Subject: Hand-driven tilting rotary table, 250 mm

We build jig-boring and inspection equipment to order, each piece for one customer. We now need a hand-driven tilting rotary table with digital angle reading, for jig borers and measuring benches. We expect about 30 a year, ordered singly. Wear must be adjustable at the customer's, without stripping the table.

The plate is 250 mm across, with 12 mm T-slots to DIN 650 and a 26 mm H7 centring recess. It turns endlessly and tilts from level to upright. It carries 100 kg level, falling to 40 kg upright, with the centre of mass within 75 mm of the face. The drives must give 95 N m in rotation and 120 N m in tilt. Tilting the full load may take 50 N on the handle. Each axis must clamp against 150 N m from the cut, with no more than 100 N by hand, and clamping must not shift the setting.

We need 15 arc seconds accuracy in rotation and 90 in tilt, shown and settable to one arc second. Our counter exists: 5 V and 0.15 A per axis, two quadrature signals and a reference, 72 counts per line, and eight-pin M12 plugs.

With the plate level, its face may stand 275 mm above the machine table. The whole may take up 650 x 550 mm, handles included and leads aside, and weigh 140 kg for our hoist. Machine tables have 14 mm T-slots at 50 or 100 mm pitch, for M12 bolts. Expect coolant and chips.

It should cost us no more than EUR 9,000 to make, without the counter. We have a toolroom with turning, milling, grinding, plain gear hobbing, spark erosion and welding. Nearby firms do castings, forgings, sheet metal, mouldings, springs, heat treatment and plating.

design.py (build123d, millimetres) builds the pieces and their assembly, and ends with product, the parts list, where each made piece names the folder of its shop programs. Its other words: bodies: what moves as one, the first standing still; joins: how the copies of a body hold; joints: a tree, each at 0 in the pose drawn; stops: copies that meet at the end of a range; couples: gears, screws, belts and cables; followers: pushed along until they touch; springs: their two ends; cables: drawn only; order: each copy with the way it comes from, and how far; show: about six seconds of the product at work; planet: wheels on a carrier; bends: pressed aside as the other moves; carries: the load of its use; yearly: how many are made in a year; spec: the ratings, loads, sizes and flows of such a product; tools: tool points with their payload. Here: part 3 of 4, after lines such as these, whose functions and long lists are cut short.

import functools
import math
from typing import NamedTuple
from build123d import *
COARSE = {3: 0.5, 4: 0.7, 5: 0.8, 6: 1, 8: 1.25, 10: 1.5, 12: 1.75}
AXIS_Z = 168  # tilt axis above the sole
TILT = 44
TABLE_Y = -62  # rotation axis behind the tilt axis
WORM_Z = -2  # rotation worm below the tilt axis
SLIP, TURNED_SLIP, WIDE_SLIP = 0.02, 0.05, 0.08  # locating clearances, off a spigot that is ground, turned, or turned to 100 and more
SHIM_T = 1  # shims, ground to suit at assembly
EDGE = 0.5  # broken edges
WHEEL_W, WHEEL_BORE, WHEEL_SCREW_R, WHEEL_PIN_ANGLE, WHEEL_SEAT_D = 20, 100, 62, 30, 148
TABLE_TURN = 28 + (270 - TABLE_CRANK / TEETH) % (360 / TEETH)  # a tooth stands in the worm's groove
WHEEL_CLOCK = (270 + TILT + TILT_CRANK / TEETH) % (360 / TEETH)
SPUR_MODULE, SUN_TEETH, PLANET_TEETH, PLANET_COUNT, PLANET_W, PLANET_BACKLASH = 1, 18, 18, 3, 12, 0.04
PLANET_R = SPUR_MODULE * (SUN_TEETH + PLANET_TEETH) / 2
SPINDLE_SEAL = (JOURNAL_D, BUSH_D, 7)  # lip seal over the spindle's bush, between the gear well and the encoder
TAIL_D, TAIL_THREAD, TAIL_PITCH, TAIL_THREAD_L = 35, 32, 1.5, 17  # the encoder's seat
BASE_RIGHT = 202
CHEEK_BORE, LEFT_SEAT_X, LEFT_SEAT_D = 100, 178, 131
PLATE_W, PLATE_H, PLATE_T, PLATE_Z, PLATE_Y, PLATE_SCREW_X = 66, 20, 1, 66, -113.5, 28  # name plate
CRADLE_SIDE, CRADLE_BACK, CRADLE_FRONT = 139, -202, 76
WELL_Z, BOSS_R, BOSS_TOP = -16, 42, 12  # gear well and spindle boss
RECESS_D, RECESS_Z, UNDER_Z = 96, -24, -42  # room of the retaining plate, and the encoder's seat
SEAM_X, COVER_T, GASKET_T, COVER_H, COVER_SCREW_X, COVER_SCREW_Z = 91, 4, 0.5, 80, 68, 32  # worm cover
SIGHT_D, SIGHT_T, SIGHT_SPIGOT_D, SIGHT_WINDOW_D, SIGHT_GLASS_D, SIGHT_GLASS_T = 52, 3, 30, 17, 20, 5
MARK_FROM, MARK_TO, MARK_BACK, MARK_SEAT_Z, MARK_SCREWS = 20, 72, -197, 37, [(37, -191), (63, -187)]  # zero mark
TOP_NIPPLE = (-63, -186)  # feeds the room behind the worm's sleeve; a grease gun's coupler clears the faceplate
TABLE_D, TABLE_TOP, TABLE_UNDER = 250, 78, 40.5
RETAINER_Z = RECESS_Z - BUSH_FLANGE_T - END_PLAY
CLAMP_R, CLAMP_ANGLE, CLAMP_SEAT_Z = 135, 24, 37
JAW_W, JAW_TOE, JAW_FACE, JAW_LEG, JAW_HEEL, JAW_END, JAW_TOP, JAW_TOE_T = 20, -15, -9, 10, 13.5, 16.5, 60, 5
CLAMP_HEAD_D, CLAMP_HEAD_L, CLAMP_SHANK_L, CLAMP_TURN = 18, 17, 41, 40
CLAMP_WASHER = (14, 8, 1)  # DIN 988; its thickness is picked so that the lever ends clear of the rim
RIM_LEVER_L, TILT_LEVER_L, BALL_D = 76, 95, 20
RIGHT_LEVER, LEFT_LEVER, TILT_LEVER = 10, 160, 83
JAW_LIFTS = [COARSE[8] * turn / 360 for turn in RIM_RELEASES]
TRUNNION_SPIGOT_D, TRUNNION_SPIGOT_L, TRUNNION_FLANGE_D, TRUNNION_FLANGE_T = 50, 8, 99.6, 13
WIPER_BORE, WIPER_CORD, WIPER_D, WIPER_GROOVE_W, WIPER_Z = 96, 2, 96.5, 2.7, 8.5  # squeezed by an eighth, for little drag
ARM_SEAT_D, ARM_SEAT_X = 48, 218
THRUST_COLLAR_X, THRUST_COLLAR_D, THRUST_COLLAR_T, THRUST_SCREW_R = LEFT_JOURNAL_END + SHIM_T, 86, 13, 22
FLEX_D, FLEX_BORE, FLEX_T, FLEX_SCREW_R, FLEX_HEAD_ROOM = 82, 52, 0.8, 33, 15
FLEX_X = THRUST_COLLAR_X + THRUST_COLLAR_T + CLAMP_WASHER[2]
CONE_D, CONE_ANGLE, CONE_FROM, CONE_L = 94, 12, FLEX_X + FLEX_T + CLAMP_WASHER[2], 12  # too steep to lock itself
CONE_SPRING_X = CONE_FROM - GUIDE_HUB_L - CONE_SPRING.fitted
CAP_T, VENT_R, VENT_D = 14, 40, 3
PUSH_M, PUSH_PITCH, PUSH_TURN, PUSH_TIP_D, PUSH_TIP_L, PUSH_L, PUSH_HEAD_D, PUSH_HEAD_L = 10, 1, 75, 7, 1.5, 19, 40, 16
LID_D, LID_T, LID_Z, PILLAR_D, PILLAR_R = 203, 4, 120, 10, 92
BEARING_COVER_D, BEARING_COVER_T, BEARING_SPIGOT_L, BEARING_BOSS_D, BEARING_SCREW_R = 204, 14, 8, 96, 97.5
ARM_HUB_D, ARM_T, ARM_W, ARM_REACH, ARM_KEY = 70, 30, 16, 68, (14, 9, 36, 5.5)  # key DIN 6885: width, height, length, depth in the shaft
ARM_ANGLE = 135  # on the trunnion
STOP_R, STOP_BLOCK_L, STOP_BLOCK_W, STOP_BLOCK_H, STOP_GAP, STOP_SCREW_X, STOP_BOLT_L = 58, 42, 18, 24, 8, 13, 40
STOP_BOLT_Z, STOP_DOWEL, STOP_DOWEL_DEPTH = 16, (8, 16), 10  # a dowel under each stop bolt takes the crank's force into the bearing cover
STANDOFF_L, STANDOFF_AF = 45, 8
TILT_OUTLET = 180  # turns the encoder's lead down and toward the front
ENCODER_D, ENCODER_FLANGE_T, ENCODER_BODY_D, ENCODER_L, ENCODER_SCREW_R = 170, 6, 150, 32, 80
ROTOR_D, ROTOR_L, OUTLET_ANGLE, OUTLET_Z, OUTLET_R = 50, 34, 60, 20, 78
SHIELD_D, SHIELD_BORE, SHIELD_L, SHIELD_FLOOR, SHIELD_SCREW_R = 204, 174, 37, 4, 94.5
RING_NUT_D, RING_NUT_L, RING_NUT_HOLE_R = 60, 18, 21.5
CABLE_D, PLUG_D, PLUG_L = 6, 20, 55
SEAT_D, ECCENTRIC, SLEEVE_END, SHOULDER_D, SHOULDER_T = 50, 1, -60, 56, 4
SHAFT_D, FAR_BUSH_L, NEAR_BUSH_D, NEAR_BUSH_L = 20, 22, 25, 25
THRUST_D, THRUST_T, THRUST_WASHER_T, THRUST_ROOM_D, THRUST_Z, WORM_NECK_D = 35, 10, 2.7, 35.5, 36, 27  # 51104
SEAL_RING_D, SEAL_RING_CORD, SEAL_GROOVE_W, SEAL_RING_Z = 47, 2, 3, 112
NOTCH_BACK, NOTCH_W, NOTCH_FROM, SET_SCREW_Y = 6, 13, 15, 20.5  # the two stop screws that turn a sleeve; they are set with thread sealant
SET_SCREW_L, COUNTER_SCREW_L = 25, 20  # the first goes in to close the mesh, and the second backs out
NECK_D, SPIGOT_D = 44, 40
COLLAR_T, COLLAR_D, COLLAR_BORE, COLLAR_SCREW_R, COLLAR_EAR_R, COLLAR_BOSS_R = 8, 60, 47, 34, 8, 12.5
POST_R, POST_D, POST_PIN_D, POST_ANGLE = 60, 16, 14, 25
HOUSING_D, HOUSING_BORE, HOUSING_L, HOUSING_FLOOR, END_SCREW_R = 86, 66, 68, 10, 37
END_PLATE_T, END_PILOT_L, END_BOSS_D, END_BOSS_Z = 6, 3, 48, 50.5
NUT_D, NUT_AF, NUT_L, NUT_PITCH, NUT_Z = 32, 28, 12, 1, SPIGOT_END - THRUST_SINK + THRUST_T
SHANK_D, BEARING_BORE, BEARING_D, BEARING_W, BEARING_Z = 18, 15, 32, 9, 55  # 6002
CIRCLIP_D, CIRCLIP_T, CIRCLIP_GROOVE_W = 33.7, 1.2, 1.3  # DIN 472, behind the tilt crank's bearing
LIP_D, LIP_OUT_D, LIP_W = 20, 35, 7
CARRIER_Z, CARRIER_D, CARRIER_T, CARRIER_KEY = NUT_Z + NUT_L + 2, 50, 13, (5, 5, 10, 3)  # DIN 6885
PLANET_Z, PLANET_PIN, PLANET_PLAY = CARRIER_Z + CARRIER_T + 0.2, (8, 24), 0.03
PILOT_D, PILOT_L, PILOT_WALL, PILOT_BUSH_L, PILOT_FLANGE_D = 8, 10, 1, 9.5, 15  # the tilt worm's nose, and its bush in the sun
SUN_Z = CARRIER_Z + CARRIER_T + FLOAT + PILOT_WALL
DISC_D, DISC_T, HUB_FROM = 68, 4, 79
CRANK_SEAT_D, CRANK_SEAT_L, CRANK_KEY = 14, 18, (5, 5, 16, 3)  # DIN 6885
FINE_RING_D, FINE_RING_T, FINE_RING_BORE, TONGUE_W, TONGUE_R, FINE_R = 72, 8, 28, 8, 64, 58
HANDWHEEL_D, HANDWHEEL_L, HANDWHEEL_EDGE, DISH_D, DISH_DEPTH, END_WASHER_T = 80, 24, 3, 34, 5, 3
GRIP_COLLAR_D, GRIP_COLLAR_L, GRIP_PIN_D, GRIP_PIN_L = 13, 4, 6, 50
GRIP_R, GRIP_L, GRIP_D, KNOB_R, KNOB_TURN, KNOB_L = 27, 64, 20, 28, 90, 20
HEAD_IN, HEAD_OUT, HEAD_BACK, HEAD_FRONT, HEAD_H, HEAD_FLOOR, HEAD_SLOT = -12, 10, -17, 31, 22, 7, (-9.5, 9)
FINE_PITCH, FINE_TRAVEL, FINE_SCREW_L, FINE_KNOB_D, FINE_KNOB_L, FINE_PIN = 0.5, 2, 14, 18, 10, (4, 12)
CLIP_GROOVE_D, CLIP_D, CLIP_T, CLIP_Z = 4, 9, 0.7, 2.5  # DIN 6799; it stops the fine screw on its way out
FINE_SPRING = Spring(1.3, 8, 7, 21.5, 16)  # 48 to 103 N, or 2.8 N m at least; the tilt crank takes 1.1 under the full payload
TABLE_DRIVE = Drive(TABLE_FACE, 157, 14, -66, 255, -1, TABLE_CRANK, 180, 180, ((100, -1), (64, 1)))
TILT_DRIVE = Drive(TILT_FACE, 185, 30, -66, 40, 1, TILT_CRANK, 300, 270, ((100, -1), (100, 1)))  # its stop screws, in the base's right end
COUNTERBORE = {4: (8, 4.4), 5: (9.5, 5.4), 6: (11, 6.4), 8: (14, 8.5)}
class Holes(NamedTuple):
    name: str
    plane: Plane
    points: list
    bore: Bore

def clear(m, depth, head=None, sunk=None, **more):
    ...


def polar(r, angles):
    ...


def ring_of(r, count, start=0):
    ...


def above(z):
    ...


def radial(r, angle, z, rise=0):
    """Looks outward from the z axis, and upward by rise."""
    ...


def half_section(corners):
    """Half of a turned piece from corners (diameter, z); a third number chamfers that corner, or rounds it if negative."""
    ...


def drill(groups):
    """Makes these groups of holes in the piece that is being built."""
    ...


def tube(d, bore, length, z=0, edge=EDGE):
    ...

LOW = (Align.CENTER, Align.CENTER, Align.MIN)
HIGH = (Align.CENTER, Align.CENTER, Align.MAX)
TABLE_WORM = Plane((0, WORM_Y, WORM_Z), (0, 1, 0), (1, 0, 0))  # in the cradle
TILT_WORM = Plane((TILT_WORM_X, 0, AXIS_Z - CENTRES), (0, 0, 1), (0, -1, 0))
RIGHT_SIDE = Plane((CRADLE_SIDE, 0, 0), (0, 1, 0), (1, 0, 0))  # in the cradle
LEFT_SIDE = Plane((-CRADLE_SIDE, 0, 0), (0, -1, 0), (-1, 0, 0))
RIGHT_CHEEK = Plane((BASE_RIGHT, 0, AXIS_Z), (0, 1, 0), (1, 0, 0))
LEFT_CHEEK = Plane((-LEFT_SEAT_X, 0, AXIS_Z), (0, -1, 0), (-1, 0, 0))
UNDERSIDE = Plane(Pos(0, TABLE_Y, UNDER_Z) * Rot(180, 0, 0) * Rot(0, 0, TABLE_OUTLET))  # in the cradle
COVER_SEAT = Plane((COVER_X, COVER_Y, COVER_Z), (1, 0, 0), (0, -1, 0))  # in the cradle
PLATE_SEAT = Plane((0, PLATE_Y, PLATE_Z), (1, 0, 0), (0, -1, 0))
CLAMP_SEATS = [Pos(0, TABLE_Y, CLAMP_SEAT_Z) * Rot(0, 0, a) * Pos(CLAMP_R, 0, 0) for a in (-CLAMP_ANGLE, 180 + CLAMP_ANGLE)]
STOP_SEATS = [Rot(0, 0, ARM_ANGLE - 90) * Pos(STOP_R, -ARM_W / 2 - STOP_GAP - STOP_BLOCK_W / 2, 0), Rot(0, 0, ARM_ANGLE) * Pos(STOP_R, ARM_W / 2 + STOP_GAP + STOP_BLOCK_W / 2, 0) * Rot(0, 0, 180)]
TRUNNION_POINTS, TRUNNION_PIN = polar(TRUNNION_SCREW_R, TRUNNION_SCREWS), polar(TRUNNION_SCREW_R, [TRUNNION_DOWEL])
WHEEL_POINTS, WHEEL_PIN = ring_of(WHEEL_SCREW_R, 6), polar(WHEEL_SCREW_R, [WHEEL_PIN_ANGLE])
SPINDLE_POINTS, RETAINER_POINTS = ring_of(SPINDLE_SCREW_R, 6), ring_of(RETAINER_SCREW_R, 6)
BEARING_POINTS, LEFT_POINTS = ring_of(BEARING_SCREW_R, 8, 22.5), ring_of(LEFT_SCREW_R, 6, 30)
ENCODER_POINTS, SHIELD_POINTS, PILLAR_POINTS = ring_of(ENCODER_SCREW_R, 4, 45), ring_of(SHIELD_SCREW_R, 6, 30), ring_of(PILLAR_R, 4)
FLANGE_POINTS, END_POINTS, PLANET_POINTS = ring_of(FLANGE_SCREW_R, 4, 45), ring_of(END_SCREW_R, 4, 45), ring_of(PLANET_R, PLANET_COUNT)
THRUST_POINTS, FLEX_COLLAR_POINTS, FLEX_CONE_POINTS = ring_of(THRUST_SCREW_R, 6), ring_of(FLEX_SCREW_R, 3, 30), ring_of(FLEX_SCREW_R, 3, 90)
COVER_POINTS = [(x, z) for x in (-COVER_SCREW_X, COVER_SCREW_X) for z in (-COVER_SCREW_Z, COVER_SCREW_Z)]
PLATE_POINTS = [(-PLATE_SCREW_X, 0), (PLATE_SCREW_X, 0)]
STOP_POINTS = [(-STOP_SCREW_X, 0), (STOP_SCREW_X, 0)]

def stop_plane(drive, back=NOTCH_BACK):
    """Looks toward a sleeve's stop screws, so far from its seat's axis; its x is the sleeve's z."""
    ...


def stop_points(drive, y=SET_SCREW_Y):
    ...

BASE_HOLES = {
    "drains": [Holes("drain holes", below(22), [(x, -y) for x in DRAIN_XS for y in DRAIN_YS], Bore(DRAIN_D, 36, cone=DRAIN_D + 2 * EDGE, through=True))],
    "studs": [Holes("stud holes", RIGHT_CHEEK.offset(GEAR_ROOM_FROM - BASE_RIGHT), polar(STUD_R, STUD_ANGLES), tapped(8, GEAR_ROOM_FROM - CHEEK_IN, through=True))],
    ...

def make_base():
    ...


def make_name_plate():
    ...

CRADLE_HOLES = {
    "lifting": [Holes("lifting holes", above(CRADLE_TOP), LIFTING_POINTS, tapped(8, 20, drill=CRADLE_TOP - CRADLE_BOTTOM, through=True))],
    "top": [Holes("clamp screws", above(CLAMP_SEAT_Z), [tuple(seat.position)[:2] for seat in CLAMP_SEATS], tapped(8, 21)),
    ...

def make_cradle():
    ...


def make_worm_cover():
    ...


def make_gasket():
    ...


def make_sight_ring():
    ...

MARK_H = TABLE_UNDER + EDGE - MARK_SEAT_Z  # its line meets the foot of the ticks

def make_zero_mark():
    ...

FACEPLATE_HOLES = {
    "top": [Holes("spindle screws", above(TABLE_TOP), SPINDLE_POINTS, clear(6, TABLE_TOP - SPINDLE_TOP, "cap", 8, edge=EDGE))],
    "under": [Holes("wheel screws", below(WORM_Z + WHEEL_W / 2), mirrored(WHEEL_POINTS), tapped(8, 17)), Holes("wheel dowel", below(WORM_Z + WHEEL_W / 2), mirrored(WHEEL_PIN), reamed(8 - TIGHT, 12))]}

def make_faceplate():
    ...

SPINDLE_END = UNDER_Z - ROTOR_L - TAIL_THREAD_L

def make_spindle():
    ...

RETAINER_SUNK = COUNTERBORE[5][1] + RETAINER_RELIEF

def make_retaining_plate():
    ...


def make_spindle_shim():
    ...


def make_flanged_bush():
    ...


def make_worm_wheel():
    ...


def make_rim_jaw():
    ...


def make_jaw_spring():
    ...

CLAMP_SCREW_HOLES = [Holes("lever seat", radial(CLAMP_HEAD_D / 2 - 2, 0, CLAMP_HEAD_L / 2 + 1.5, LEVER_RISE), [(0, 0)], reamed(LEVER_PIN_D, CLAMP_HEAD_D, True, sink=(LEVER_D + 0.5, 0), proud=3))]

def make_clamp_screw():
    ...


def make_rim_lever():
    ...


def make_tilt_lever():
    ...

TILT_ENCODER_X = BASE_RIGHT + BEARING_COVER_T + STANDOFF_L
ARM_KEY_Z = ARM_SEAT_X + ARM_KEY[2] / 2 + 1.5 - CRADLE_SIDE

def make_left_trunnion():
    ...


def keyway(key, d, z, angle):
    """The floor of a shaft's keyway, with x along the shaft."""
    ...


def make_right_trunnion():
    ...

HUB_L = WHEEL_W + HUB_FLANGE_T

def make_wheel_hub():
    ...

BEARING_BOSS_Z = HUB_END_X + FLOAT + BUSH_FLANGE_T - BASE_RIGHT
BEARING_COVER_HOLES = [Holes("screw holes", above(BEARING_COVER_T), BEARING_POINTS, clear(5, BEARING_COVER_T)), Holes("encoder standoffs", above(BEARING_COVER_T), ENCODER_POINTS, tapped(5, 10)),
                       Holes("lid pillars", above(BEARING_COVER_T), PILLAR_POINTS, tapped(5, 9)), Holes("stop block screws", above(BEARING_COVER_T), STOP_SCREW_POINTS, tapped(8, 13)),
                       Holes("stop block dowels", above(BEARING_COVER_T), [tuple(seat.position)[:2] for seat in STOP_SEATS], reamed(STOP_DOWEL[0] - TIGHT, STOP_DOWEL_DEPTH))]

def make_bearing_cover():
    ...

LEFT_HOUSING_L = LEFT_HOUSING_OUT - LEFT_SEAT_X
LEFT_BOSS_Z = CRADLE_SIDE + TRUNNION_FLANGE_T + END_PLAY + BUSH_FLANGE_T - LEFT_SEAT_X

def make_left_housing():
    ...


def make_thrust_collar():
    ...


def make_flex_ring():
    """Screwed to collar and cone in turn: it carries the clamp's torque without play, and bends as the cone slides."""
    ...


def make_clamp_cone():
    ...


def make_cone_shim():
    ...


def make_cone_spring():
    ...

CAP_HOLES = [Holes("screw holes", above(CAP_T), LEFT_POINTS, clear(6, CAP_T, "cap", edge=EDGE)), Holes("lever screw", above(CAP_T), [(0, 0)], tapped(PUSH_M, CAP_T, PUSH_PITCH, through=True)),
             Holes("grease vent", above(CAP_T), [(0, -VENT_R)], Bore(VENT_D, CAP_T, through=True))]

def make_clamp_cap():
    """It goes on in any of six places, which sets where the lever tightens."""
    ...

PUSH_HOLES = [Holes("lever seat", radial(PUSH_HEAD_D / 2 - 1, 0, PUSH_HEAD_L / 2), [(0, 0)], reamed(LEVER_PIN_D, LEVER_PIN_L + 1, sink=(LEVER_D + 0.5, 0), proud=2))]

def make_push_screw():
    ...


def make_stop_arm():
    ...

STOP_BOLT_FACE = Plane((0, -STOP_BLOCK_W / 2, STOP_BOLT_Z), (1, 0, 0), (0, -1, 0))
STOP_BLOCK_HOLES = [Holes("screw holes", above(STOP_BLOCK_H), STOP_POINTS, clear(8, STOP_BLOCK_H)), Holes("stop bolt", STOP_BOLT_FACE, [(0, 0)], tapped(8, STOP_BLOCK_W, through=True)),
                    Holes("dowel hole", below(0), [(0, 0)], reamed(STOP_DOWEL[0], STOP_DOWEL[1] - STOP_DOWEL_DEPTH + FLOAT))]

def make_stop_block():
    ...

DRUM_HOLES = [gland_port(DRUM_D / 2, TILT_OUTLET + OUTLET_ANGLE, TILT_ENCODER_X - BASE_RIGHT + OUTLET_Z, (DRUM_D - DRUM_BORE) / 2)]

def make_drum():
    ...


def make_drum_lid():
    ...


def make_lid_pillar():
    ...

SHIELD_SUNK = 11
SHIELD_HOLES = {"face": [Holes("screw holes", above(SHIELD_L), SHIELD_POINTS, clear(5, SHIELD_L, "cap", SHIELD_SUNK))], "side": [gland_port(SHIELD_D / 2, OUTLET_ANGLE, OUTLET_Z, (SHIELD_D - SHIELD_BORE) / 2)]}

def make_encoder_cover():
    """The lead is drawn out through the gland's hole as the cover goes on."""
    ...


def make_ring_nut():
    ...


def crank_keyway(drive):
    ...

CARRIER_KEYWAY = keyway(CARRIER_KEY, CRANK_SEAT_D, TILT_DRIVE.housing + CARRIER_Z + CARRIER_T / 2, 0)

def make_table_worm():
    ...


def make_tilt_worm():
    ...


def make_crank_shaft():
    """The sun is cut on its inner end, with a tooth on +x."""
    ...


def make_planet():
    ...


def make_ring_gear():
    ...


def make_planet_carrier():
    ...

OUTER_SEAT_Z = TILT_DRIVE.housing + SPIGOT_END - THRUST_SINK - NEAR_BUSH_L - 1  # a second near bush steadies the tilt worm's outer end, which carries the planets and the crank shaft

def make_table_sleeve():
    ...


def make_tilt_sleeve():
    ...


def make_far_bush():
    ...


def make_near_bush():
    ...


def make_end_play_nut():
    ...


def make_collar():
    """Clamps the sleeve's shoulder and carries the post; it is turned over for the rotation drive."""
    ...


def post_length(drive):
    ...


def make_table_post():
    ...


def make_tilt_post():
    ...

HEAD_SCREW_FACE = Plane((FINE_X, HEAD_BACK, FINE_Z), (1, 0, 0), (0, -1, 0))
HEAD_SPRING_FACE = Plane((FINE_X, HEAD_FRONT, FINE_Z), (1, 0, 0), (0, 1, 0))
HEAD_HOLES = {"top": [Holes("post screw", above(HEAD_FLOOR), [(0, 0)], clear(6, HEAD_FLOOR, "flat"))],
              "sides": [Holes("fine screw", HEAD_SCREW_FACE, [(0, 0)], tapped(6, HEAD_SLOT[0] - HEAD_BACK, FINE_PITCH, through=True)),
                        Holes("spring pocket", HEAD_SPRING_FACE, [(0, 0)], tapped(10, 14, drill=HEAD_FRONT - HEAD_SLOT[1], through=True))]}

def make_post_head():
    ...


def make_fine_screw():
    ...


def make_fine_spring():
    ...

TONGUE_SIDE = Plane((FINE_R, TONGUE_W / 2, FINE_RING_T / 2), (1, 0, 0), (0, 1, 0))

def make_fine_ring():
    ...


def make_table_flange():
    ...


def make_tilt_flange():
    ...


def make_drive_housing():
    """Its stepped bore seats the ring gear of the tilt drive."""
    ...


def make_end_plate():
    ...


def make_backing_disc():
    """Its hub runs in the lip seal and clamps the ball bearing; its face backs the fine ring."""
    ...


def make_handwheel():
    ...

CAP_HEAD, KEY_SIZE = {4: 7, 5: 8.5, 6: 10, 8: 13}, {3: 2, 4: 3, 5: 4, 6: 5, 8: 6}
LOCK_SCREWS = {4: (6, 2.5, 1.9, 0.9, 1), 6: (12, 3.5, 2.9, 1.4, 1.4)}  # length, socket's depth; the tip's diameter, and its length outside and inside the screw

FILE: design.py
def socketed(corners, key, top, depth):
    with BuildPart() as screw:
        revolve(half_section(corners), Axis.Z)
        with BuildSketch(above(top)):
            RegularPolygon(key / 2, 6, major_radius=False)
        extrude(amount=-depth, mode=Mode.SUBTRACT)
    return screw.part


@functools.cache
def cap_screw(m, length):
    return socketed([(0, -length), (m, -length, 0.1 * m), (m, 0), (CAP_HEAD[m], 0), (CAP_HEAD[m], m, 0.1 * m), (0, m)], KEY_SIZE[m], m, 0.55 * m)


@functools.cache
def flat_screw(m, length):
    return socketed([(0, -length), (m, -length, 0.1 * m), (m, -0.62 * m), (2.24 * m, 0), (0, 0)], {4: 2.5, 6: 4}[m], 0, 0.44 * m)


@functools.cache
def set_screw(m, length):
    return socketed([(0, -length), (m, -length, 0.1 * m), (m, 0), (0, 0)], m / 2, 0, min(0.39 * length, m))


def lock_screw(m):
    """A set screw whose brass tip spares the thread that it bears on."""
    length, socket, tip, out, deep = LOCK_SCREWS[m]
    edge = 0.6 * COARSE[m]
    return socketed([(0, out + deep), (tip, out + deep), (tip, out), (m, out, edge), (m, length, edge), (0, length)], m / 2, length, socket)


def lock_tip(m):
    _, _, d, out, deep = LOCK_SCREWS[m]
    with BuildPart() as tip:
        revolve(half_section([(0, 0), (d, 0, 0.08 * d), (d, out + deep), (0, out + deep)]), Axis.Z)
    return tip.part


def e_clip():
    with BuildPart() as clip:
        with BuildSketch():
            Circle(CLIP_D / 2)
            Circle(CLIP_GROOVE_D / 2, mode=Mode.SUBTRACT)
            Rectangle(0.84 * CLIP_GROOVE_D, CLIP_D, align=(Align.CENTER, Align.MIN), mode=Mode.SUBTRACT)
        extrude(amount=CLIP_T)
    return clip.part


def bore_circlip():
    r, width, lug, gap = CIRCLIP_D / 2, 3.2, 5.4, 6.6
    with BuildPart() as clip:
        with BuildSketch():
            Circle(r)
            with Locations((0, -0.2 * width)):
                Circle(r - 0.8 * width, mode=Mode.SUBTRACT)
            with Locations((0, -r)):
                Rectangle(gap + 2 * lug, 2 * lug)
            Circle(r, mode=Mode.INTERSECT)
            Rectangle(gap, 2 * r, align=(Align.CENTER, Align.MAX), mode=Mode.SUBTRACT)
            with Locations(*polar(r - lug / 2, (247, 293))):
                Circle(1.25, mode=Mode.SUBTRACT)  # for the pliers
        extrude(amount=CIRCLIP_T)
    return clip.part


def pilot_bush():
    """Rolled from strip; its body goes down from the flange."""
    d, lead = PILOT_D + 2 * PILOT_WALL, 0.6
    with BuildPart() as bush:
        with Locations((0, 0, PILOT_WALL - PILOT_BUSH_L)):
            Cylinder(d / 2, PILOT_BUSH_L, align=LOW)
        chamfer(bush.edges().filter_by(GeomType.CIRCLE).sort_by(Axis.Z)[0], lead, lead * math.tan(math.radians(20)), reference=bush.faces().filter_by(GeomType.CYLINDER)[0])
        Cylinder(PILOT_FLANGE_D / 2, PILOT_WALL, align=LOW)
        Cylinder(PILOT_D / 2, 3 * PILOT_BUSH_L, mode=Mode.SUBTRACT)
        fillet(bush.edges().filter_by(GeomType.CIRCLE).group_by(Axis.Z)[-1].sort_by(SortBy.RADIUS)[0], 0.9 * PILOT_WALL)
        with Locations((0, -PILOT_FLANGE_D / 2, 0)):
            Box(0.18, PILOT_FLANGE_D, 3 * PILOT_BUSH_L, mode=Mode.SUBTRACT)  # the strip's joint
    return bush.part


def button_screw():
    return socketed([(0, -6), (3, -6, 0.3), (3, 0), (5.7, 0), (5.7, 0.4), (4.6, 1.2), (2.6, 1.65), (0, 1.65)], KEY_SIZE[3], 1.65, 1)


def hexagon(af, height, bore=0, shank=None):
    with BuildPart() as part:
        with BuildSketch():
            RegularPolygon(af / 2, 6, major_radius=False)
        extrude(amount=height)
        if shank:
            revolve(half_section([(0, -shank[1]), (shank[0], -shank[1], 0.6), (shank[0], 0), (0, 0)]), Axis.Z)
        if bore:
            with Locations((0, 0, height)):
                Cylinder(bore / 2, min(height, 12), align=HIGH, mode=Mode.SUBTRACT)
    return part.part


@functools.cache
def dowel(d, length):
    with BuildPart() as pin:
        revolve(half_section([(0, 0), (d, 0, 0.1 * d), (d, length, 0.1 * d), (0, length)]), Axis.Z)
    return pin.part


@functools.cache
def ring(d, bore, length, z=0):
    with BuildPart() as part:
        revolve(tube(d, bore, length, z, min(0.3, length / 5)), Axis.Z)
    return part.part


def sight_glass():
    with BuildPart() as glass:
        revolve(half_section([(0, 0), (SIGHT_GLASS_D, 0, EDGE), (SIGHT_GLASS_D, SIGHT_GLASS_T, EDGE), (0, SIGHT_GLASS_T)]), Axis.Z)
    return glass.part


def o_ring(bore, cord):
    with BuildPart() as part:
        Torus((bore + cord) / 2, cord / 2)
    return part.part


def parallel_key(key):
    with BuildPart() as part:
        with BuildSketch():
            SlotOverall(key[2], key[0])
        extrude(amount=key[1])
    return part.part


def thrust_housing_washer():
    with BuildPart() as part:
        add(ring(THRUST_D, SHAFT_D + 1, THRUST_WASHER_T + 0.3))
        with Locations((0, 0, THRUST_T / 2)):
            Torus((SHAFT_D + THRUST_D) / 4, THRUST_T / 2 - THRUST_WASHER_T)
    return part.part


def thrust_shaft_washer():
    return ring(THRUST_D - 0.2, SHAFT_D, THRUST_WASHER_T, THRUST_T - THRUST_WASHER_T)


def lip_seal(d, out, width):
    """Its open side looks along +z."""
    h = out - d
    with BuildPart() as seal:
        revolve(half_section([(d + 0.93 * h, 0), (out, 0.7), (out, width - 0.7), (d + 0.93 * h, width), (d + 0.72 * h, width), (d + 0.72 * h, 2), (d + 4.2, 2), (d + 5, 5.6), (d + 3.2, 6.6), (d, 5), (d + 2.9, 2), (d + 3.1, 0)]), Axis.Z)
    return seal.part


def ball_knob():
    with BuildPart() as ball:
        with Locations((0, 0, 0.4 * BALL_D)):
            Sphere(BALL_D / 2)
        split(bisect_by=Plane.XY)
        Cylinder(3, 12, align=LOW, mode=Mode.SUBTRACT)
    return ball.part


def grip():
    """Revolving machine handle, DIN 98 E."""
    r, bore, foot, floor = GRIP_D / 2, (GRIP_PIN_D + TURNED_SLIP) / 2, GRIP_COLLAR_L + 0.1, GRIP_PIN_L + 0.1
    with BuildPart() as handle:
        with BuildSketch(Plane.XZ):
            with BuildLine():
                Polyline((0, GRIP_L), (0, floor), (bore, floor), (bore, foot), (GRIP_COLLAR_D / 2, foot))
                Spline((GRIP_COLLAR_D / 2, foot), (4.6, 12), (7.5, 26), (r, 42), (7.6, 55), (4, 62), (0, GRIP_L), tangents=((-0.5, 1), (-1, 0)))
            make_face()
        revolve(axis=Axis.Z)
    return handle.part


def grip_pin():
    with BuildPart() as pin:
        revolve(half_section([(0, -13), (8, -13, 0.6), (8, 0), (GRIP_COLLAR_D, 0), (GRIP_COLLAR_D, GRIP_COLLAR_L), (GRIP_PIN_D, GRIP_COLLAR_L), (GRIP_PIN_D, GRIP_PIN_L), (0, GRIP_PIN_L)]), Axis.Z)
    return pin.part


def clamp_knob():
    with BuildPart() as knob:
        revolve(half_section([(0, -KNOB_L), (6, -KNOB_L, 0.6), (6, 0), (12, 0), (12, 10), (24, 10, 0.6), (24, 15, 0.6), (0, 15)]), Axis.Z)
        with Locations((0, 0, 12.5)), PolarLocations(12, 36):
            Box(0.8, 0.8, 5, rotation=(0, 0, 45), mode=Mode.SUBTRACT)
    return knob.part


def grease_nipple():
    with BuildPart() as nipple:
        add(hexagon(7, 3, shank=(6, 5.5)).rotate(Axis.Z, 30))
        revolve(half_section([(0, 3), (6, 3), (4.9, 4.4), (4.9, 5.8), (6.5, 6.8), (6.5, 7.9), (3.2, 10.5), (0, 10.5)]), Axis.Z)
        with Locations((0, 0, 10.5)):
            Cylinder(1, 1, mode=Mode.SUBTRACT)
        with Locations((0, 0, 9.6)):
            Sphere(0.9)  # the ball that closes it
        with Locations((0, 0, -5.5)):
            Cylinder(1.25, 8.5, align=LOW, mode=Mode.SUBTRACT)
    return nipple.part


def screw_plug():
    return socketed([(0, -8), (10, -8, 0.7), (10, 0), (14, 0), (14, 3, EDGE), (0, 3)], 5, 3, 5)


def gland():
    with BuildPart() as part:
        add(hexagon(15, 3.5, shank=(12, 8)))
        with Locations((0, 0, 7)):
            add(hexagon(14.5, 9))
        revolve(half_section([(0, 3.5), (12, 3.5), (12, 5.5), (14.5, 7), (14.5, 17), (12, 22), (0, 22)]), Axis.Z)
        Cylinder(CABLE_D / 2 + 0.1, 50, mode=Mode.SUBTRACT)
    return part.part


def cable_plug():
    with BuildPart() as plug:
        revolve(half_section([(8.7, 0), (12, 0, 0.4), (12, 8.5), (PLUG_D, 8.5, EDGE), (PLUG_D, 14), (19, 14), (19, 45), (PLUG_D, 45), (PLUG_D, PLUG_L, 2), (CABLE_D + 0.5, PLUG_L), (CABLE_D + 0.5, PLUG_L - 12),
                              (0, PLUG_L - 12), (0, 9), (8.7, 9)]), Axis.Z)
        with Locations(*[(x, y, 1.5) for x, y in ring_of(2.75, 7) + [(0, 0)]]):
            Cylinder(0.4, 8, align=LOW)
    return plug.part


def encoder_housing():
    with BuildPart() as housing:
        revolve(half_section([(ROTOR_D + 0.6, 0), (ENCODER_D, 0, EDGE), (ENCODER_D, ENCODER_FLANGE_T, EDGE), (ENCODER_BODY_D, ENCODER_FLANGE_T), (ENCODER_BODY_D, ENCODER_L, 2), (RING_NUT_D + 2, ENCODER_L),
                              (RING_NUT_D + 2, ENCODER_L - 2), (ROTOR_D + 0.6, ENCODER_L - 2)]), Axis.Z)
        with Locations(radial(OUTLET_R, OUTLET_ANGLE, OUTLET_Z)):
            Cylinder(5, 10, align=HIGH)  # the lead's outlet
        drill([Holes("screw holes", above(ENCODER_FLANGE_T), ENCODER_POINTS, clear(5, ENCODER_FLANGE_T))])
    return housing.part


# ==== Places

CRADLE = Pos(0, 0, AXIS_Z) * Rot(-TILT, 0, 0)
TABLE = CRADLE * Pos(0, TABLE_Y, 0) * Rot(0, 0, TABLE_TURN)
RIGHT, LEFT = CRADLE * RIGHT_SIDE.location, CRADLE * LEFT_SIDE.location
DRUM, LEFT_BEARING, UNDER = RIGHT_CHEEK.location, LEFT_CHEEK.location, CRADLE * UNDERSIDE.location
FLIP = Rot(180, 0, 0)
DRIVES = [(CRADLE * TABLE_WORM.location, TABLE_DRIVE), (TILT_WORM.location, TILT_DRIVE)]
SLEEVES = [place for place, _ in DRIVES]
WORMS = [place * Rot(0, 0, d.crank) for place, d in DRIVES]
HOUSINGS = [place * Pos(0, 0, d.housing) for place, d in DRIVES]
THRUSTS = [place * Pos(0, 0, THRUST_Z + THRUST_T) * FLIP for place in SLEEVES] + [place * Pos(0, 0, NUT_Z - THRUST_T) for place in HOUSINGS]
SHAFT_ENDS = [place * Pos(0, 0, d.housing) for place, (_, d) in zip(WORMS, DRIVES)]
NUT_LOCKS = [place * radial(SHAFT_D / 2, 0, NUT_Z + NUT_L / 2).location for place in SHAFT_ENDS]
HANDWHEELS = [place * Pos(0, 0, HUB_FROM) for place in SHAFT_ENDS]
GRIPS = [place * Pos(GRIP_R, 0, HANDWHEEL_L) for place in HANDWHEELS]
PLANETS = [SHAFT_ENDS[1] * Rot(0, 0, 360 * k / PLANET_COUNT) * Pos(PLANET_R, 0, PLANET_Z) for k in range(PLANET_COUNT)]
STOP_SCREWS = [place * stop_plane(d, NOTCH_BACK + SET_SCREW_L).location * Pos(*stop_points(d)[0]) for place, d in DRIVES]
COUNTER_SCREWS = [place * stop_plane(d, NOTCH_BACK + COUNTER_SCREW_L).location * Pos(*stop_points(d)[1]) for place, d in DRIVES]
NEAR_BUSHES = [place * Pos(0, 0, THRUST_Z + THRUST_T + 0.5) for place in SLEEVES] + [SLEEVES[1] * Pos(0, 0, OUTER_SEAT_Z + 0.5)]
KNOBS = [place * Pos(*polar(KNOB_R, [d.knob])[0], FINE_RING_T + KNOB_TURN / 360 + KNOB_L) for place, (_, d) in zip(HANDWHEELS, DRIVES)]
COLLARS = [place * Pos(0, 0, d.shoulder) * Rot(0, 0, d.collar) for place, d in DRIVES]
POSTS = [place * Rot(0, 0, d.post) * Pos(POST_R, 0, d.shoulder + COLLAR_T) for place, d in DRIVES]
HEADS = [place * Pos(0, 0, post_length(d)) for place, (_, d) in zip(POSTS, DRIVES)]
FINE_RINGS = [place * Rot(0, 0, d.post) * Pos(0, 0, d.housing + HUB_FROM + 0.05) for place, d in DRIVES]
FINE_SCREWS = [place * HEAD_SCREW_FACE.location * Pos(0, 0, HEAD_BACK + TONGUE_W / 2 + 1 + FINE_SCREW_L) for place in HEADS]
SPRINGS = [place * HEAD_SPRING_FACE.location * Pos(0, 0, TONGUE_W / 2 - HEAD_FRONT) for place in HEADS]
JAW_SEATS = [CRADLE * seat for seat in CLAMP_SEATS]
JAWS = [seat * Pos(0, 0, lift) for seat, lift in zip(JAW_SEATS, JAW_LIFTS)]
CLAMPS = [CRADLE * Pos(seat.position) * Pos(0, 0, JAW_TOP - CLAMP_SEAT_Z + CLAMP_WASHER[2] + lift) * Rot(0, 0, a) for seat, lift, a in zip(CLAMP_SEATS, JAW_LIFTS, (RIGHT_LEVER, LEFT_LEVER))]

RIM_LEVERS = [place * CLAMP_SCREW_HOLES[0].plane.location for place in CLAMPS]
THRUST_COLLAR, FLEX_RING, CONE, CONE_SPRING_SEAT = (LEFT * Pos(0, 0, x - CRADLE_SIDE) for x in (THRUST_COLLAR_X, FLEX_X, CONE_FROM, CONE_SPRING_X))
CAP = LEFT_BEARING * Pos(0, 0, LEFT_HOUSING_L)
PUSH = LEFT_BEARING * Pos(0, 0, CONE_FROM + CONE_L + PUSH_L - LEFT_SEAT_X) * Rot(0, 0, TILT_LEVER)
PUSH_LEVER = PUSH * PUSH_HOLES[0].plane.location
HUB = RIGHT * Pos(0, 0, TRUNNION_FLANGE_T)
WHEELS = [TABLE * Pos(0, 0, WORM_Z), HUB * Pos(0, 0, WHEEL_W / 2) * Rot(0, 0, WHEEL_CLOCK)]
STOP_ARM = RIGHT * Rot(0, 0, ARM_ANGLE) * Pos(0, 0, ARM_SEAT_X - CRADLE_SIDE)
STOP_BLOCKS = [DRUM * Pos(0, 0, BEARING_COVER_T) * seat for seat in STOP_SEATS]
STOP_BOLTS = [place * STOP_BOLT_FACE.location for place in STOP_BLOCKS]
ENCODERS = [UNDER, DRUM * Pos(0, 0, TILT_ENCODER_X - BASE_RIGHT) * Rot(0, 0, TILT_OUTLET)]
RING_NUTS = [place * Pos(0, 0, ROTOR_L) for place in ENCODERS]
RING_NUT_LOCKS = [place * radial(TAIL_THREAD / 2, 45, RING_NUT_L / 2).location for place in RING_NUTS]
GLANDS = [UNDER * SHIELD_HOLES["side"][0].plane.location, DRUM * DRUM_HOLES[0].plane.location]
WORM_COVER = CRADLE * COVER_SEAT.location * Pos(0, 0, GASKET_T)
NIPPLES = [CRADLE * above(MARK_SEAT_Z).location * Pos(*TOP_NIPPLE), CRADLE * CRADLE_HOLES["front"][0].plane.location] + [h.plane.location for h in BASE_HOLES["back"][:2]]
PORTS = [CRADLE * CRADLE_HOLES["front"][1].plane.location, BASE_HOLES["back"][2].plane.location]
PLUGS = [Plane((435, 85, PLUG_D / 2), z_dir=(-1, 1, 0)).location, Plane((455, 25, PLUG_D / 2), z_dir=(0.2, -1, 0)).location]


def at(place, points, z=0):
    return [place * Pos(x, y, z) for x, y in points]


def each(places, points, z=0):
    return [spot for place in places for spot in at(place, points, z)]


def copies(piece, places, shift=Location()):
    return [place * shift * piece for place in places]


if __name__ == "__main__":
    sunk = {m: depth for m, (_, depth) in COUNTERBORE.items()}
    assembly = Compound(children=[
        Location() * make_base(),  # Base-1
        PLATE_SEAT.location * make_name_plate(),  # Name plate-1
        *copies(button_screw(), at(PLATE_SEAT.location, PLATE_POINTS, PLATE_T)),  # Name plate screw
        *copies(set_screw(8, 8), at(BASE_HOLES["studs"][0].plane.location, BASE_HOLES["studs"][0].points, -1)),  # Stud hole plug
        CRADLE * make_cradle(),  # Cradle-1
        CRADLE * COVER_SEAT.location * make_gasket(),  # Gasket-1
        WORM_COVER * make_worm_cover(),  # Worm cover-1
        *copies(flat_screw(4, 10), at(WORM_COVER, COVER_POINTS, COVER_T)),  # Worm cover screw
        WORM_COVER * Pos(0, 0, COVER_T) * make_sight_ring(),  # Sight ring-1
        WORM_COVER * sight_glass(),  # Sight glass-1
        CRADLE * Pos(0, 0, MARK_SEAT_Z) * make_zero_mark(),  # Zero mark-1
        *copies(flat_screw(4, 12), at(CRADLE, MARK_SCREWS, MARK_SEAT_Z + MARK_H)),  # Zero mark screw
        *copies(grease_nipple(), NIPPLES),  # Grease nipple
        *copies(ring(13.5, 10.2, 1), PORTS),  # Sealing ring
        *copies(screw_plug(), PORTS, Pos(0, 0, 1)),  # Screw plug
        # table
        TABLE * make_faceplate(),  # Faceplate-1
        TABLE * make_spindle(),  # Spindle-1
        *copies(cap_screw(6, 30), at(TABLE, SPINDLE_POINTS, TABLE_TOP - FACEPLATE_HOLES["top"][0].bore.sink[1])),  # Spindle screw
        *copies(make_worm_wheel(), WHEELS),  # Worm wheel
        *copies(cap_screw(8, 25), at(WHEELS[0], WHEEL_POINTS, sunk[8] - WHEEL_W / 2), FLIP),  # Table wheel screw
        *copies(cap_screw(8, 22), at(WHEELS[1], WHEEL_POINTS, sunk[8] - WHEEL_W / 2), FLIP),  # Tilt wheel screw
        *copies(dowel(8, 28), each(WHEELS, WHEEL_PIN, 4 - WHEEL_W / 2)),  # Wheel dowel
        TABLE * Pos(0, 0, RETAINER_Z) * make_spindle_shim(),  # Spindle shim-1
        TABLE * Pos(0, 0, RETAINER_Z) * FLIP * make_retaining_plate(),  # Retaining plate-1
        *copies(cap_screw(5, 20), at(TABLE, RETAINER_POINTS, UNDER_Z + RETAINER_SUNK), FLIP),  # Retaining screw
        CRADLE * Pos(0, TABLE_Y, BOSS_TOP - SPINDLE_SEAL[2]) * lip_seal(*SPINDLE_SEAL),  # Spindle seal-1
        *copies(make_flanged_bush(), [CRADLE * Pos(0, TABLE_Y, RECESS_Z), LEFT_BEARING * Pos(0, 0, LEFT_BOSS_Z), DRUM * Pos(0, 0, BEARING_BOSS_Z)]),  # Flanged bush
        *copies(make_jaw_spring(), JAW_SEATS),  # Jaw spring
        *copies(make_rim_jaw(), JAWS),  # Rim jaw
        *copies(ring(*CLAMP_WASHER), JAWS, Pos(0, 0, JAW_TOP - CLAMP_SEAT_Z)),  # Clamp washer
        *copies(make_clamp_screw(), CLAMPS),  # Clamp screw
        *copies(make_rim_lever(), RIM_LEVERS),  # Rim lever
        *copies(ball_knob(), [place * Pos(0, 0, RIM_LEVER_L) for place in RIM_LEVERS] + [PUSH_LEVER * Pos(0, 0, TILT_LEVER_L)]),  # Ball knob
        # trunnions
        LEFT * make_left_trunnion(),  # Left trunnion-1
        RIGHT * make_right_trunnion(),  # Right trunnion-1
        *copies(o_ring(WIPER_BORE, WIPER_CORD), [LEFT, RIGHT], Pos(0, 0, WIPER_Z)),  # Trunnion wiper
        *copies(cap_screw(8, 20), at(LEFT, TRUNNION_POINTS, TRUNNION_FLANGE_T - sunk[8])),  # Left trunnion screw
        *copies(dowel(8, 24), at(LEFT, TRUNNION_PIN, -12)),  # Left trunnion dowel
        HUB * make_wheel_hub(),  # Wheel hub-1
        *copies(cap_screw(8, 50), at(HUB, TRUNNION_POINTS, HUB_L - sunk[8])),  # Right trunnion screw
        *copies(dowel(8, 50), at(RIGHT, TRUNNION_PIN, -12)),  # Right trunnion dowel
        LEFT_BEARING * make_left_housing(),  # Left bearing housing-1
        THRUST_COLLAR * Pos(0, 0, -SHIM_T) * make_cone_shim(),  # Cone shim-1
        THRUST_COLLAR * make_thrust_collar(),  # Thrust collar-1
        *copies(cap_screw(8, 20), at(THRUST_COLLAR, THRUST_POINTS, THRUST_COLLAR_T - sunk[8])),  # Thrust collar screw
        CONE_SPRING_SEAT * make_cone_spring(),  # Cone spring-1
        FLEX_RING * make_flex_ring(),  # Flex ring-1
        *copies(ring(*CLAMP_WASHER), at(FLEX_RING, FLEX_COLLAR_POINTS, -CLAMP_WASHER[2]) + at(FLEX_RING, FLEX_CONE_POINTS, FLEX_T)),  # Flex ring washer
        *copies(cap_screw(8, 12), at(FLEX_RING, FLEX_COLLAR_POINTS, FLEX_T) + [place * FLIP for place in at(FLEX_RING, FLEX_CONE_POINTS)]),  # Cone screw
        CONE * make_clamp_cone(),  # Clamp cone-1
        CAP * make_clamp_cap(),  # Clamp cap-1
        *copies(cap_screw(6, 55), at(CAP, LEFT_POINTS, CAP_T - sunk[6])),  # Left housing screw
        PUSH * make_push_screw(),  # Push screw-1
        PUSH_LEVER * make_tilt_lever(),  # Tilt lever-1
        DRUM * make_bearing_cover(),  # Bearing cover-1
        *copies(cap_screw(5, 25), at(DRUM, BEARING_POINTS, BEARING_COVER_T)),  # Bearing cover screw
        RIGHT * keyway(ARM_KEY, ARM_SEAT_D, ARM_KEY_Z, ARM_ANGLE).location * parallel_key(ARM_KEY),  # Arm key-1
        STOP_ARM * make_stop_arm(),  # Stop arm-1
        STOP_ARM * radial((ARM_SEAT_D - SLIP) / 2 + 10, 180, ARM_T / 2).location * set_screw(6, 10),  # Arm set screw-1
        *copies(dowel(*STOP_DOWEL), STOP_BLOCKS, Pos(0, 0, -STOP_DOWEL_DEPTH)),  # Stop block dowel
        *copies(make_stop_block(), STOP_BLOCKS),  # Stop block
        *copies(cap_screw(8, 35), each(STOP_BLOCKS, STOP_POINTS, STOP_BLOCK_H)),  # Stop block screw
        *copies(hexagon(13, 5.3, shank=(8, STOP_BOLT_L)), STOP_BOLTS, Pos(0, 0, STOP_BOLT_L - STOP_BLOCK_W - STOP_GAP)),  # Stop bolt
        *copies(hexagon(13, 6.8, 8), STOP_BOLTS),  # Stop locknut
        # encoders
        *copies(hexagon(STANDOFF_AF, STANDOFF_L, 5, (5, 8)), at(DRUM, ENCODER_POINTS, BEARING_COVER_T)),  # Standoff
        *copies(encoder_housing(), ENCODERS),  # Encoder housing
        *copies(ring(ROTOR_D, TAIL_D, ROTOR_L), ENCODERS),  # Encoder rotor
        *copies(cap_screw(5, 14), each(ENCODERS, ENCODER_POINTS, ENCODER_FLANGE_T)),  # Encoder screw
        *copies(make_ring_nut(), RING_NUTS),  # Ring nut
        *copies(lock_screw(6), RING_NUT_LOCKS),  # Ring nut lock screw
        *copies(lock_tip(6), RING_NUT_LOCKS),  # Ring nut lock tip
        UNDER * make_encoder_cover(),  # Encoder cover-1
        *copies(cap_screw(5, 35), at(UNDER, SHIELD_POINTS, SHIELD_L - SHIELD_SUNK)),  # Encoder cover screw
        *copies(make_lid_pillar(), at(DRUM, PILLAR_POINTS, BEARING_COVER_T)),  # Lid pillar
        DRUM * make_drum(),  # Drum-1
        DRUM * Pos(0, 0, LID_Z) * make_drum_lid(),  # Drum lid-1
        *copies(flat_screw(4, 12), at(DRUM, PILLAR_POINTS, LID_Z + LID_T)),  # Lid screw
        *copies(gland(), GLANDS),  # Cable gland
        *copies(cable_plug(), PLUGS),  # Encoder plug
        # worm drives: the first copy turns the table, the second tilts it
        WORMS[0] * make_table_worm(),  # Table worm-1
        WORMS[1] * make_tilt_worm(),  # Tilt worm-1
        SLEEVES[0] * make_table_sleeve(),  # Table sleeve-1
        SLEEVES[1] * make_tilt_sleeve(),  # Tilt sleeve-1
        *copies(make_far_bush(), SLEEVES, Pos(0, 0, SLEEVE_END)),  # Far bush
        *copies(make_near_bush(), NEAR_BUSHES),  # Near bush
        *copies(thrust_housing_washer(), THRUSTS),  # Thrust housing washer
        *copies(thrust_shaft_washer(), THRUSTS),  # Thrust shaft washer
        *copies(make_end_play_nut(), SHAFT_ENDS, Pos(0, 0, NUT_Z)),  # End-play nut
        *copies(lock_screw(4), NUT_LOCKS),  # Nut lock screw
        *copies(lock_tip(4), NUT_LOCKS),  # Nut lock tip
        *copies(o_ring(SEAL_RING_D, SEAL_RING_CORD), SLEEVES, Pos(0, ECCENTRIC, SEAL_RING_Z)),  # Sleeve O-ring
        *copies(set_screw(6, SET_SCREW_L), STOP_SCREWS),  # Sleeve stop screw
        *copies(set_screw(6, COUNTER_SCREW_L), COUNTER_SCREWS),  # Sleeve counter screw
        *copies(make_collar(), [COLLARS[0] * Pos(0, 0, COLLAR_T) * FLIP, COLLARS[1]]),  # Collar
        *copies(hexagon(10, 4, shank=(6, 18)), each(COLLARS, ring_of(COLLAR_SCREW_R, 2), COLLAR_T)),  # Collar screw
        POSTS[0] * make_table_post(),  # Table post-1
        POSTS[1] * make_tilt_post(),  # Tilt post-1
        HOUSINGS[0] * make_table_flange(),  # Table flange-1
        HOUSINGS[1] * make_tilt_flange(),  # Tilt flange-1
        *copies(set_screw(6, 12), [place * radial((SPIGOT_D - TURNED_SLIP) / 2 + 12, a, -7).location for place in HOUSINGS for a in (180, 270)]),  # Flange set screw
        *copies(make_drive_housing(), HOUSINGS),  # Drive housing
        *copies(cap_screw(5, 18), each(HOUSINGS, FLANGE_POINTS, HOUSING_FLOOR)),  # Housing screw
        SHAFT_ENDS[1] * Pos(0, 0, PLANET_Z) * make_ring_gear(),  # Ring gear-1
        WORMS[1] * CARRIER_KEYWAY.location * parallel_key(CARRIER_KEY),  # Carrier key-1
        SHAFT_ENDS[1] * Pos(0, 0, CARRIER_Z) * make_planet_carrier(),  # Planet carrier-1
        *copies(dowel(*PLANET_PIN), PLANETS, Pos(0, 0, PLANET_W - PLANET_PIN[1])),  # Planet pin
        *copies(make_planet(), PLANETS),  # Planet
        WORMS[1] * make_crank_shaft(),  # Crank shaft-1
        SHAFT_ENDS[1] * Pos(0, 0, SUN_Z) * FLIP * pilot_bush(),  # Pilot bush-1
        HOUSINGS[1] * Pos(0, 0, BEARING_Z - CIRCLIP_T) * bore_circlip(),  # Bearing circlip-1
        *copies(make_end_plate(), HOUSINGS, Pos(0, 0, HOUSING_L)),  # End plate
        *copies(flat_screw(4, 12), each(HOUSINGS, END_POINTS, HOUSING_L + END_PLATE_T)),  # End plate screw
        *copies(ring(20.4, BEARING_BORE, BEARING_W), HOUSINGS, Pos(0, 0, BEARING_Z)),  # Bearing inner ring
        *copies(ring(BEARING_D, 20.6, BEARING_W), HOUSINGS, Pos(0, 0, BEARING_Z)),  # Bearing outer ring
        *copies(lip_seal(LIP_D, LIP_OUT_D, LIP_W), HOUSINGS, Pos(0, 0, HOUSING_L + END_PLATE_T) * FLIP),  # Lip seal
        *copies(make_backing_disc(), SHAFT_ENDS, Pos(0, 0, BEARING_Z + BEARING_W)),  # Backing disc
        *copies(make_post_head(), HEADS),  # Post head
        *copies(flat_screw(6, 16), HEADS, Pos(0, 0, HEAD_FLOOR)),  # Post head screw
        *copies(make_fine_ring(), FINE_RINGS),  # Fine ring
        *copies(dowel(*FINE_PIN), FINE_RINGS, TONGUE_SIDE.location * Pos(0, 0, -TONGUE_W - 1)),  # Anvil pin
        *copies(make_fine_screw(), FINE_SCREWS),  # Fine screw
        *copies(e_clip(), FINE_SCREWS, Pos(0, 0, CLIP_Z - FINE_SCREW_L - CLIP_T) * Rot(0, 0, 180)),  # Fine screw clip
        *copies(make_fine_spring(), SPRINGS),  # Fine spring
        *copies(set_screw(10, 10), SPRINGS, Pos(0, 0, FINE_SPRING.fitted + 10)),  # Spring screw
        *copies(parallel_key(CRANK_KEY), [place * crank_keyway(d).location for place, (_, d) in zip(WORMS, DRIVES)]),  # Handwheel key
        *copies(make_handwheel(), HANDWHEELS),  # Handwheel
        *copies(ring(20, 5.5, END_WASHER_T), HANDWHEELS, Pos(0, 0, HANDWHEEL_L - DISH_DEPTH)),  # Handwheel washer
        *copies(cap_screw(5, 14), HANDWHEELS, Pos(0, 0, HANDWHEEL_L - DISH_DEPTH + END_WASHER_T)),  # Handwheel screw
        *copies(grip_pin(), GRIPS),  # Grip pin
        *copies(grip(), GRIPS),  # Grip
        *copies(clamp_knob(), KNOBS),  # Clamp knob
    ])


# ==== Product

def spot(place, x=0, y=0, z=0):
    return [round(v, 3) for v in (place * Pos(x, y, z)).position]


def way(place, x=0, y=0, z=1):
    return [round(v, 6) for v in (place * Pos(x, y, z)).position - place.position]


def named(name, *numbers):
    return [f"{name}-{n}" for n in numbers]


def first(name, count, start=1):
    return named(name, *range(start, start + count))


def made(folder, material, finish, **more):
    return {"folder": folder, "material": material, "finish": finish, **more}


def bought(name, **more):
    return {"bought": name, **more}


def thread(male, d, pitch, z0, z1, x=0, y=0):
    return {"male": male, "d": d, "pitch": pitch, "from": [x, y, z0], "to": [x, y, z1]}


def hole_threads(group):
    m, pitch, depth = group.bore.thread
    return [{"male": False, "d": m, "pitch": pitch, "from": spot(group.plane.location, *p), "to": spot(group.plane.location, *p, -depth)} for p in group.points]


def worm_threads(drive):
    return [thread(True, SHAFT_D, NUT_PITCH, drive.housing + NUT_Z + 2, drive.housing + NUT_Z + NUT_L + 2)]


IRON, BRONZE, C45, CASE, ALLOY, FREE, ALU = "cast iron", "phosphor bronze", "steel C45", "case-hardening steel 16MnCr5", "alloy steel 42CrMo4", "free-cutting steel 11SMnPb30", "aluminium 6061-T6"
PAINT, COPPER, BLACK, STEEL = "#b5b69e paint", "#b9744c anodised aluminium", "blackened steel", "bright steel"
ENCODER, THRUST = "hollow-shaft angle encoder 170 x 34, bore 35, 18000 lines, 5 V 0.15 A", "single-direction thrust ball bearing 51104"
GRIP, SHIM_RING = "revolving machine handle DIN 98 E 20, M8", "shim ring 8 x 14 x 1, steel, DIN 988"
NUT_LOCK, RING_NUT_LOCK = "set screw with brass tip M4 x 6, socket 2", "set screw with brass tip M6 x 12, socket 3"
TAIL_Z = TILT_ENCODER_X - CRADLE_SIDE + ROTOR_L

PIECES = {
    "Base": made("base", IRON, PAINT),
    "Name plate": made("name_plate", "aluminium 5052-H32", "#4a4a48 anodised aluminium"),
    "Cradle": made("cradle", IRON, PAINT, threads=hole_threads(CRADLE_HOLES["top"][0])),
    "Gasket": made("gasket", "rubber NBR", "black rubber"),
    "Worm cover": made("worm_cover", "mild steel S235", PAINT),
    "Sight ring": made("sight_ring", FREE, BLACK),
    "Zero mark": made("zero_mark", C45, BLACK),
    "Faceplate": made("faceplate", IRON, "ground steel"),
    "Spindle": made("spindle", ALLOY, "ground steel", threads=[thread(True, TAIL_THREAD, TAIL_PITCH, UNDER_Z - ROTOR_L - 3, SPINDLE_END)]),
    "Worm wheel": made("worm_wheel", BRONZE, "bronze"),
    "Spindle shim": made("spindle_shim", C45, "ground steel"),
    "Retaining plate": made("retaining_plate", C45, STEEL),
    "Flanged bush": made("flanged_bush", BRONZE, "bronze"),
    "Rim jaw": made("rim_jaw", ALLOY, BLACK),
    "Clamp screw": made("clamp_screw", ALLOY, "nickel", threads=[thread(True, 8, 1.25, -CLAMP_SHANK_L / 2 + 2, -CLAMP_SHANK_L)]),
    "Rim lever": made("rim_lever", ALLOY, "nickel"),
    "Tilt lever": made("tilt_lever", ALLOY, "nickel"),
    "Left trunnion": made("left_trunnion", ALLOY, "ground steel"),
    "Right trunnion": made("right_trunnion", ALLOY, "ground steel", threads=[thread(True, TAIL_THREAD, TAIL_PITCH, TAIL_Z + 3, TAIL_Z + TAIL_THREAD_L)]),
    "Wheel hub": made("wheel_hub", C45, STEEL),
    "Left bearing housing": made("left_housing", IRON, PAINT),
    "Cone shim": made("cone_shim", C45, "ground steel"),
    "Clamp cone": made("clamp_cone", ALLOY, STEEL),
    "Clamp cap": made("clamp_cap", C45, BLACK, threads=hole_threads(CAP_HOLES[1])),
    "Push screw": made("push_screw", ALLOY, BLACK, threads=[thread(True, PUSH_M, PUSH_PITCH, -3, -PUSH_L)]),
    "Bearing cover": made("bearing_cover", IRON, "cast iron", threads=hole_threads(BEARING_COVER_HOLES[2])),
    "Stop arm": made("stop_arm", C45, BLACK),
    "Stop block": made("stop_block", C45, BLACK, threads=hole_threads(STOP_BLOCK_HOLES[1])),
    "Ring nut": made("ring_nut", C45, BLACK, threads=[thread(False, TAIL_THREAD, TAIL_PITCH, 0, RING_NUT_L)]),
    "Encoder cover": made("encoder_cover", ALU, PAINT),
    "Lid pillar": made("lid_pillar", FREE, "zinc steel", threads=[thread(True, 5, 0.8, -2.5, -7.5)]),
    "Drum": made("drum", ALU, "#b9b9a8 paint"),
    "Drum lid": made("drum_lid", "aluminium 5052-H32", "#b9b9a8 paint"),
    "Table worm": made("table_worm", CASE, "ground steel", threads=worm_threads(TABLE_DRIVE)),
    "Tilt worm": made("tilt_worm", CASE, "ground steel", threads=worm_threads(TILT_DRIVE)),
    "Table sleeve": made("table_sleeve", C45, "copper"),
    "Tilt sleeve": made("tilt_sleeve", C45, "copper"),
    "Far bush": made("far_bush", BRONZE, "bronze"),
    "Near bush": made("near_bush", BRONZE, "bronze"),
    "End-play nut": made("end_play_nut", C45, BLACK, threads=[thread(False, SHAFT_D, NUT_PITCH, 0, NUT_L)]),
    "Collar": made("collar", C45, BLACK),
    "Table post": made("table_post", FREE, "nickel"),
    "Tilt post": made("tilt_post", FREE, "nickel"),
    "Table flange": made("table_flange", FREE, BLACK),
    "Tilt flange": made("tilt_flange", "brass C360", "brass"),
    "Drive housing": made("drive_housing", ALU, COPPER),
    "End plate": made("end_plate", ALU, COPPER),
    "Backing disc": made("backing_disc", C45, BLACK),
    "Post head": made("post_head", C45, "nickel", threads=hole_threads(HEAD_HOLES["sides"][0])),
    "Fine ring": made("fine_ring", C45, BLACK),
    "Fine screw": made("fine_screw", "stainless steel 303", "stainless steel", threads=[thread(True, 6, FINE_PITCH, -2.4, -FINE_SCREW_L)]),
    "Fine spring": made("fine_spring", "spring steel", "spring steel"),
    "Handwheel": made("handwheel", C45, "#6d645c steel"),
    "Jaw spring": made("jaw_spring", "spring steel", "spring steel"),
    "Thrust collar": made("thrust_collar", C45, "ground steel"),
    "Flex ring": made("flex_ring", "spring steel", "spring steel", flexible=True),
    "Cone spring": made("cone_spring", "spring steel", "spring steel"),
    "Crank shaft": made("crank_shaft", ALLOY, "ground steel"),
    "Planet": made("planet", BRONZE, "bronze"),
    "Planet carrier": made("planet_carrier", C45, STEEL),
    "Ring gear": made("ring_gear", C45, STEEL),
    "Name plate screw": bought("ISO7380 M3x6"),
    "Stud hole plug": bought("ISO4026 M8x8"),
    "Worm cover screw": bought("ISO10642 M4x10"),
    "Sight glass": bought("round sight glass 20 x 5, borosilicate", finish="clear", material="glass", grams=4),
    "Zero mark screw": bought("ISO10642 M4x12"),
    "Grease nipple": bought("grease nipple M6, DIN 71412 A, straight", material="zinc steel", finish="zinc steel", grams=3.1, threads=[thread(True, 6, 1, -5.5, 0)]),
    "Sealing ring": bought("flat sealing ring DIN 7603 10 x 13.5 x 1, copper, for M10", material="copper", finish="copper", grams=0.5),
    "Screw plug": bought("screw plug DIN908 M10x1, steel, hexagon socket 5", material="mild steel S235", finish="zinc steel", grams=7.3, threads=[thread(True, 10, 1, -1.5, -8)]),
    "Spindle screw": bought("ISO4762 M6x30"),
    "Table wheel screw": bought("ISO4762 M8x25"),
    "Tilt wheel screw": bought("ISO4762 M8x22"),
    "Wheel dowel": bought("ISO2338 8x28"),
    "Retaining screw": bought("ISO4762 M5x20"),
    "Spindle seal": bought("rotary shaft seal 60 x 70 x 7, type A, nbr", material="rubber", finish="black rubber", grams=17),
    "Clamp washer": bought(SHIM_RING, material="steel strip, cold rolled", finish="steel", grams=0.8),
    "Ball knob": bought("ball knob 20 mm, M6, black", material="phenolic plastic", finish="polished black plastic", grams=5.3, threads=[thread(False, 6, 1, 0, 11)]),

    "Trunnion wiper": bought(f"ORING {WIPER_BORE}x{WIPER_CORD}"),
    "Left trunnion screw": bought("ISO4762 M8x20"),
    "Left trunnion dowel": bought("ISO2338 8x24"),
    "Right trunnion screw": bought("ISO4762 M8x50"),
    "Right trunnion dowel": bought("ISO2338 8x50"),
    "Left housing screw": bought("ISO4762 M6x55"),
    "Thrust collar screw": bought("ISO4762 M8x20"),
    "Cone screw": bought("ISO4762 M8x12"),
    "Flex ring washer": bought(SHIM_RING, material="steel strip, cold rolled", finish="steel", grams=0.8),
    "Bearing cover screw": bought("ISO4762 M5x25"),
    "Arm key": bought("parallel key DIN6885 A 14 x 9 x 36, steel C45", material=C45, finish=STEEL, grams=33),
    "Arm set screw": bought("ISO4026 M6x10"),
    "Stop block dowel": bought("ISO2338 8x16"),
    "Stop block screw": bought("ISO4762 M8x35"),
    "Stop bolt": bought(f"ISO4017 M8x{STOP_BOLT_L}"),
    "Stop locknut": bought("ISO4032 M8"),
    "Standoff": bought("male-female hexagon standoff M5 x 45 + 8, 8 across flats, brass", material="brass", finish="brass", grams=21, threads=[thread(True, 5, 0.8, -1.2, -8), thread(False, 5, 0.8, STANDOFF_L, STANDOFF_L - 12)]),
    "Encoder housing": bought(ENCODER, material="aluminium", finish="dark grey paint", grams=1600),
    "Encoder rotor": bought(ENCODER, material="steel", finish=STEEL, grams=260),
    "Encoder screw": bought("ISO4762 M5x14"),
    "Encoder cover screw": bought("ISO4762 M5x35"),
    "Lid screw": bought("ISO10642 M4x12"),
    "Cable gland": bought("GLAND M12", finish="nickel"),
    "Encoder plug": bought("circular cable plug M12 A, 8 pins, straight, 30 V, 2 A", material="brass, nickel plated", finish="nickel", grams=23),
    "Thrust housing washer": bought(THRUST, material="bearing steel 100Cr6", finish="ground steel", grams=24.2),
    "Thrust shaft washer": bought(THRUST, material="bearing steel 100Cr6", finish="ground steel", grams=14.8),
    "Nut lock screw": bought(NUT_LOCK, material="steel, 45H", finish="black steel", grams=0.38, threads=[thread(True, 4, 0.7, 0.9, 6)]),
    "Nut lock tip": bought(NUT_LOCK, material="brass", finish="brass", grams=0.05),
    "Ring nut lock screw": bought(RING_NUT_LOCK, material="steel, 45H", finish="black steel", grams=1.58, threads=[thread(True, 6, 1, 1.4, 12)]),
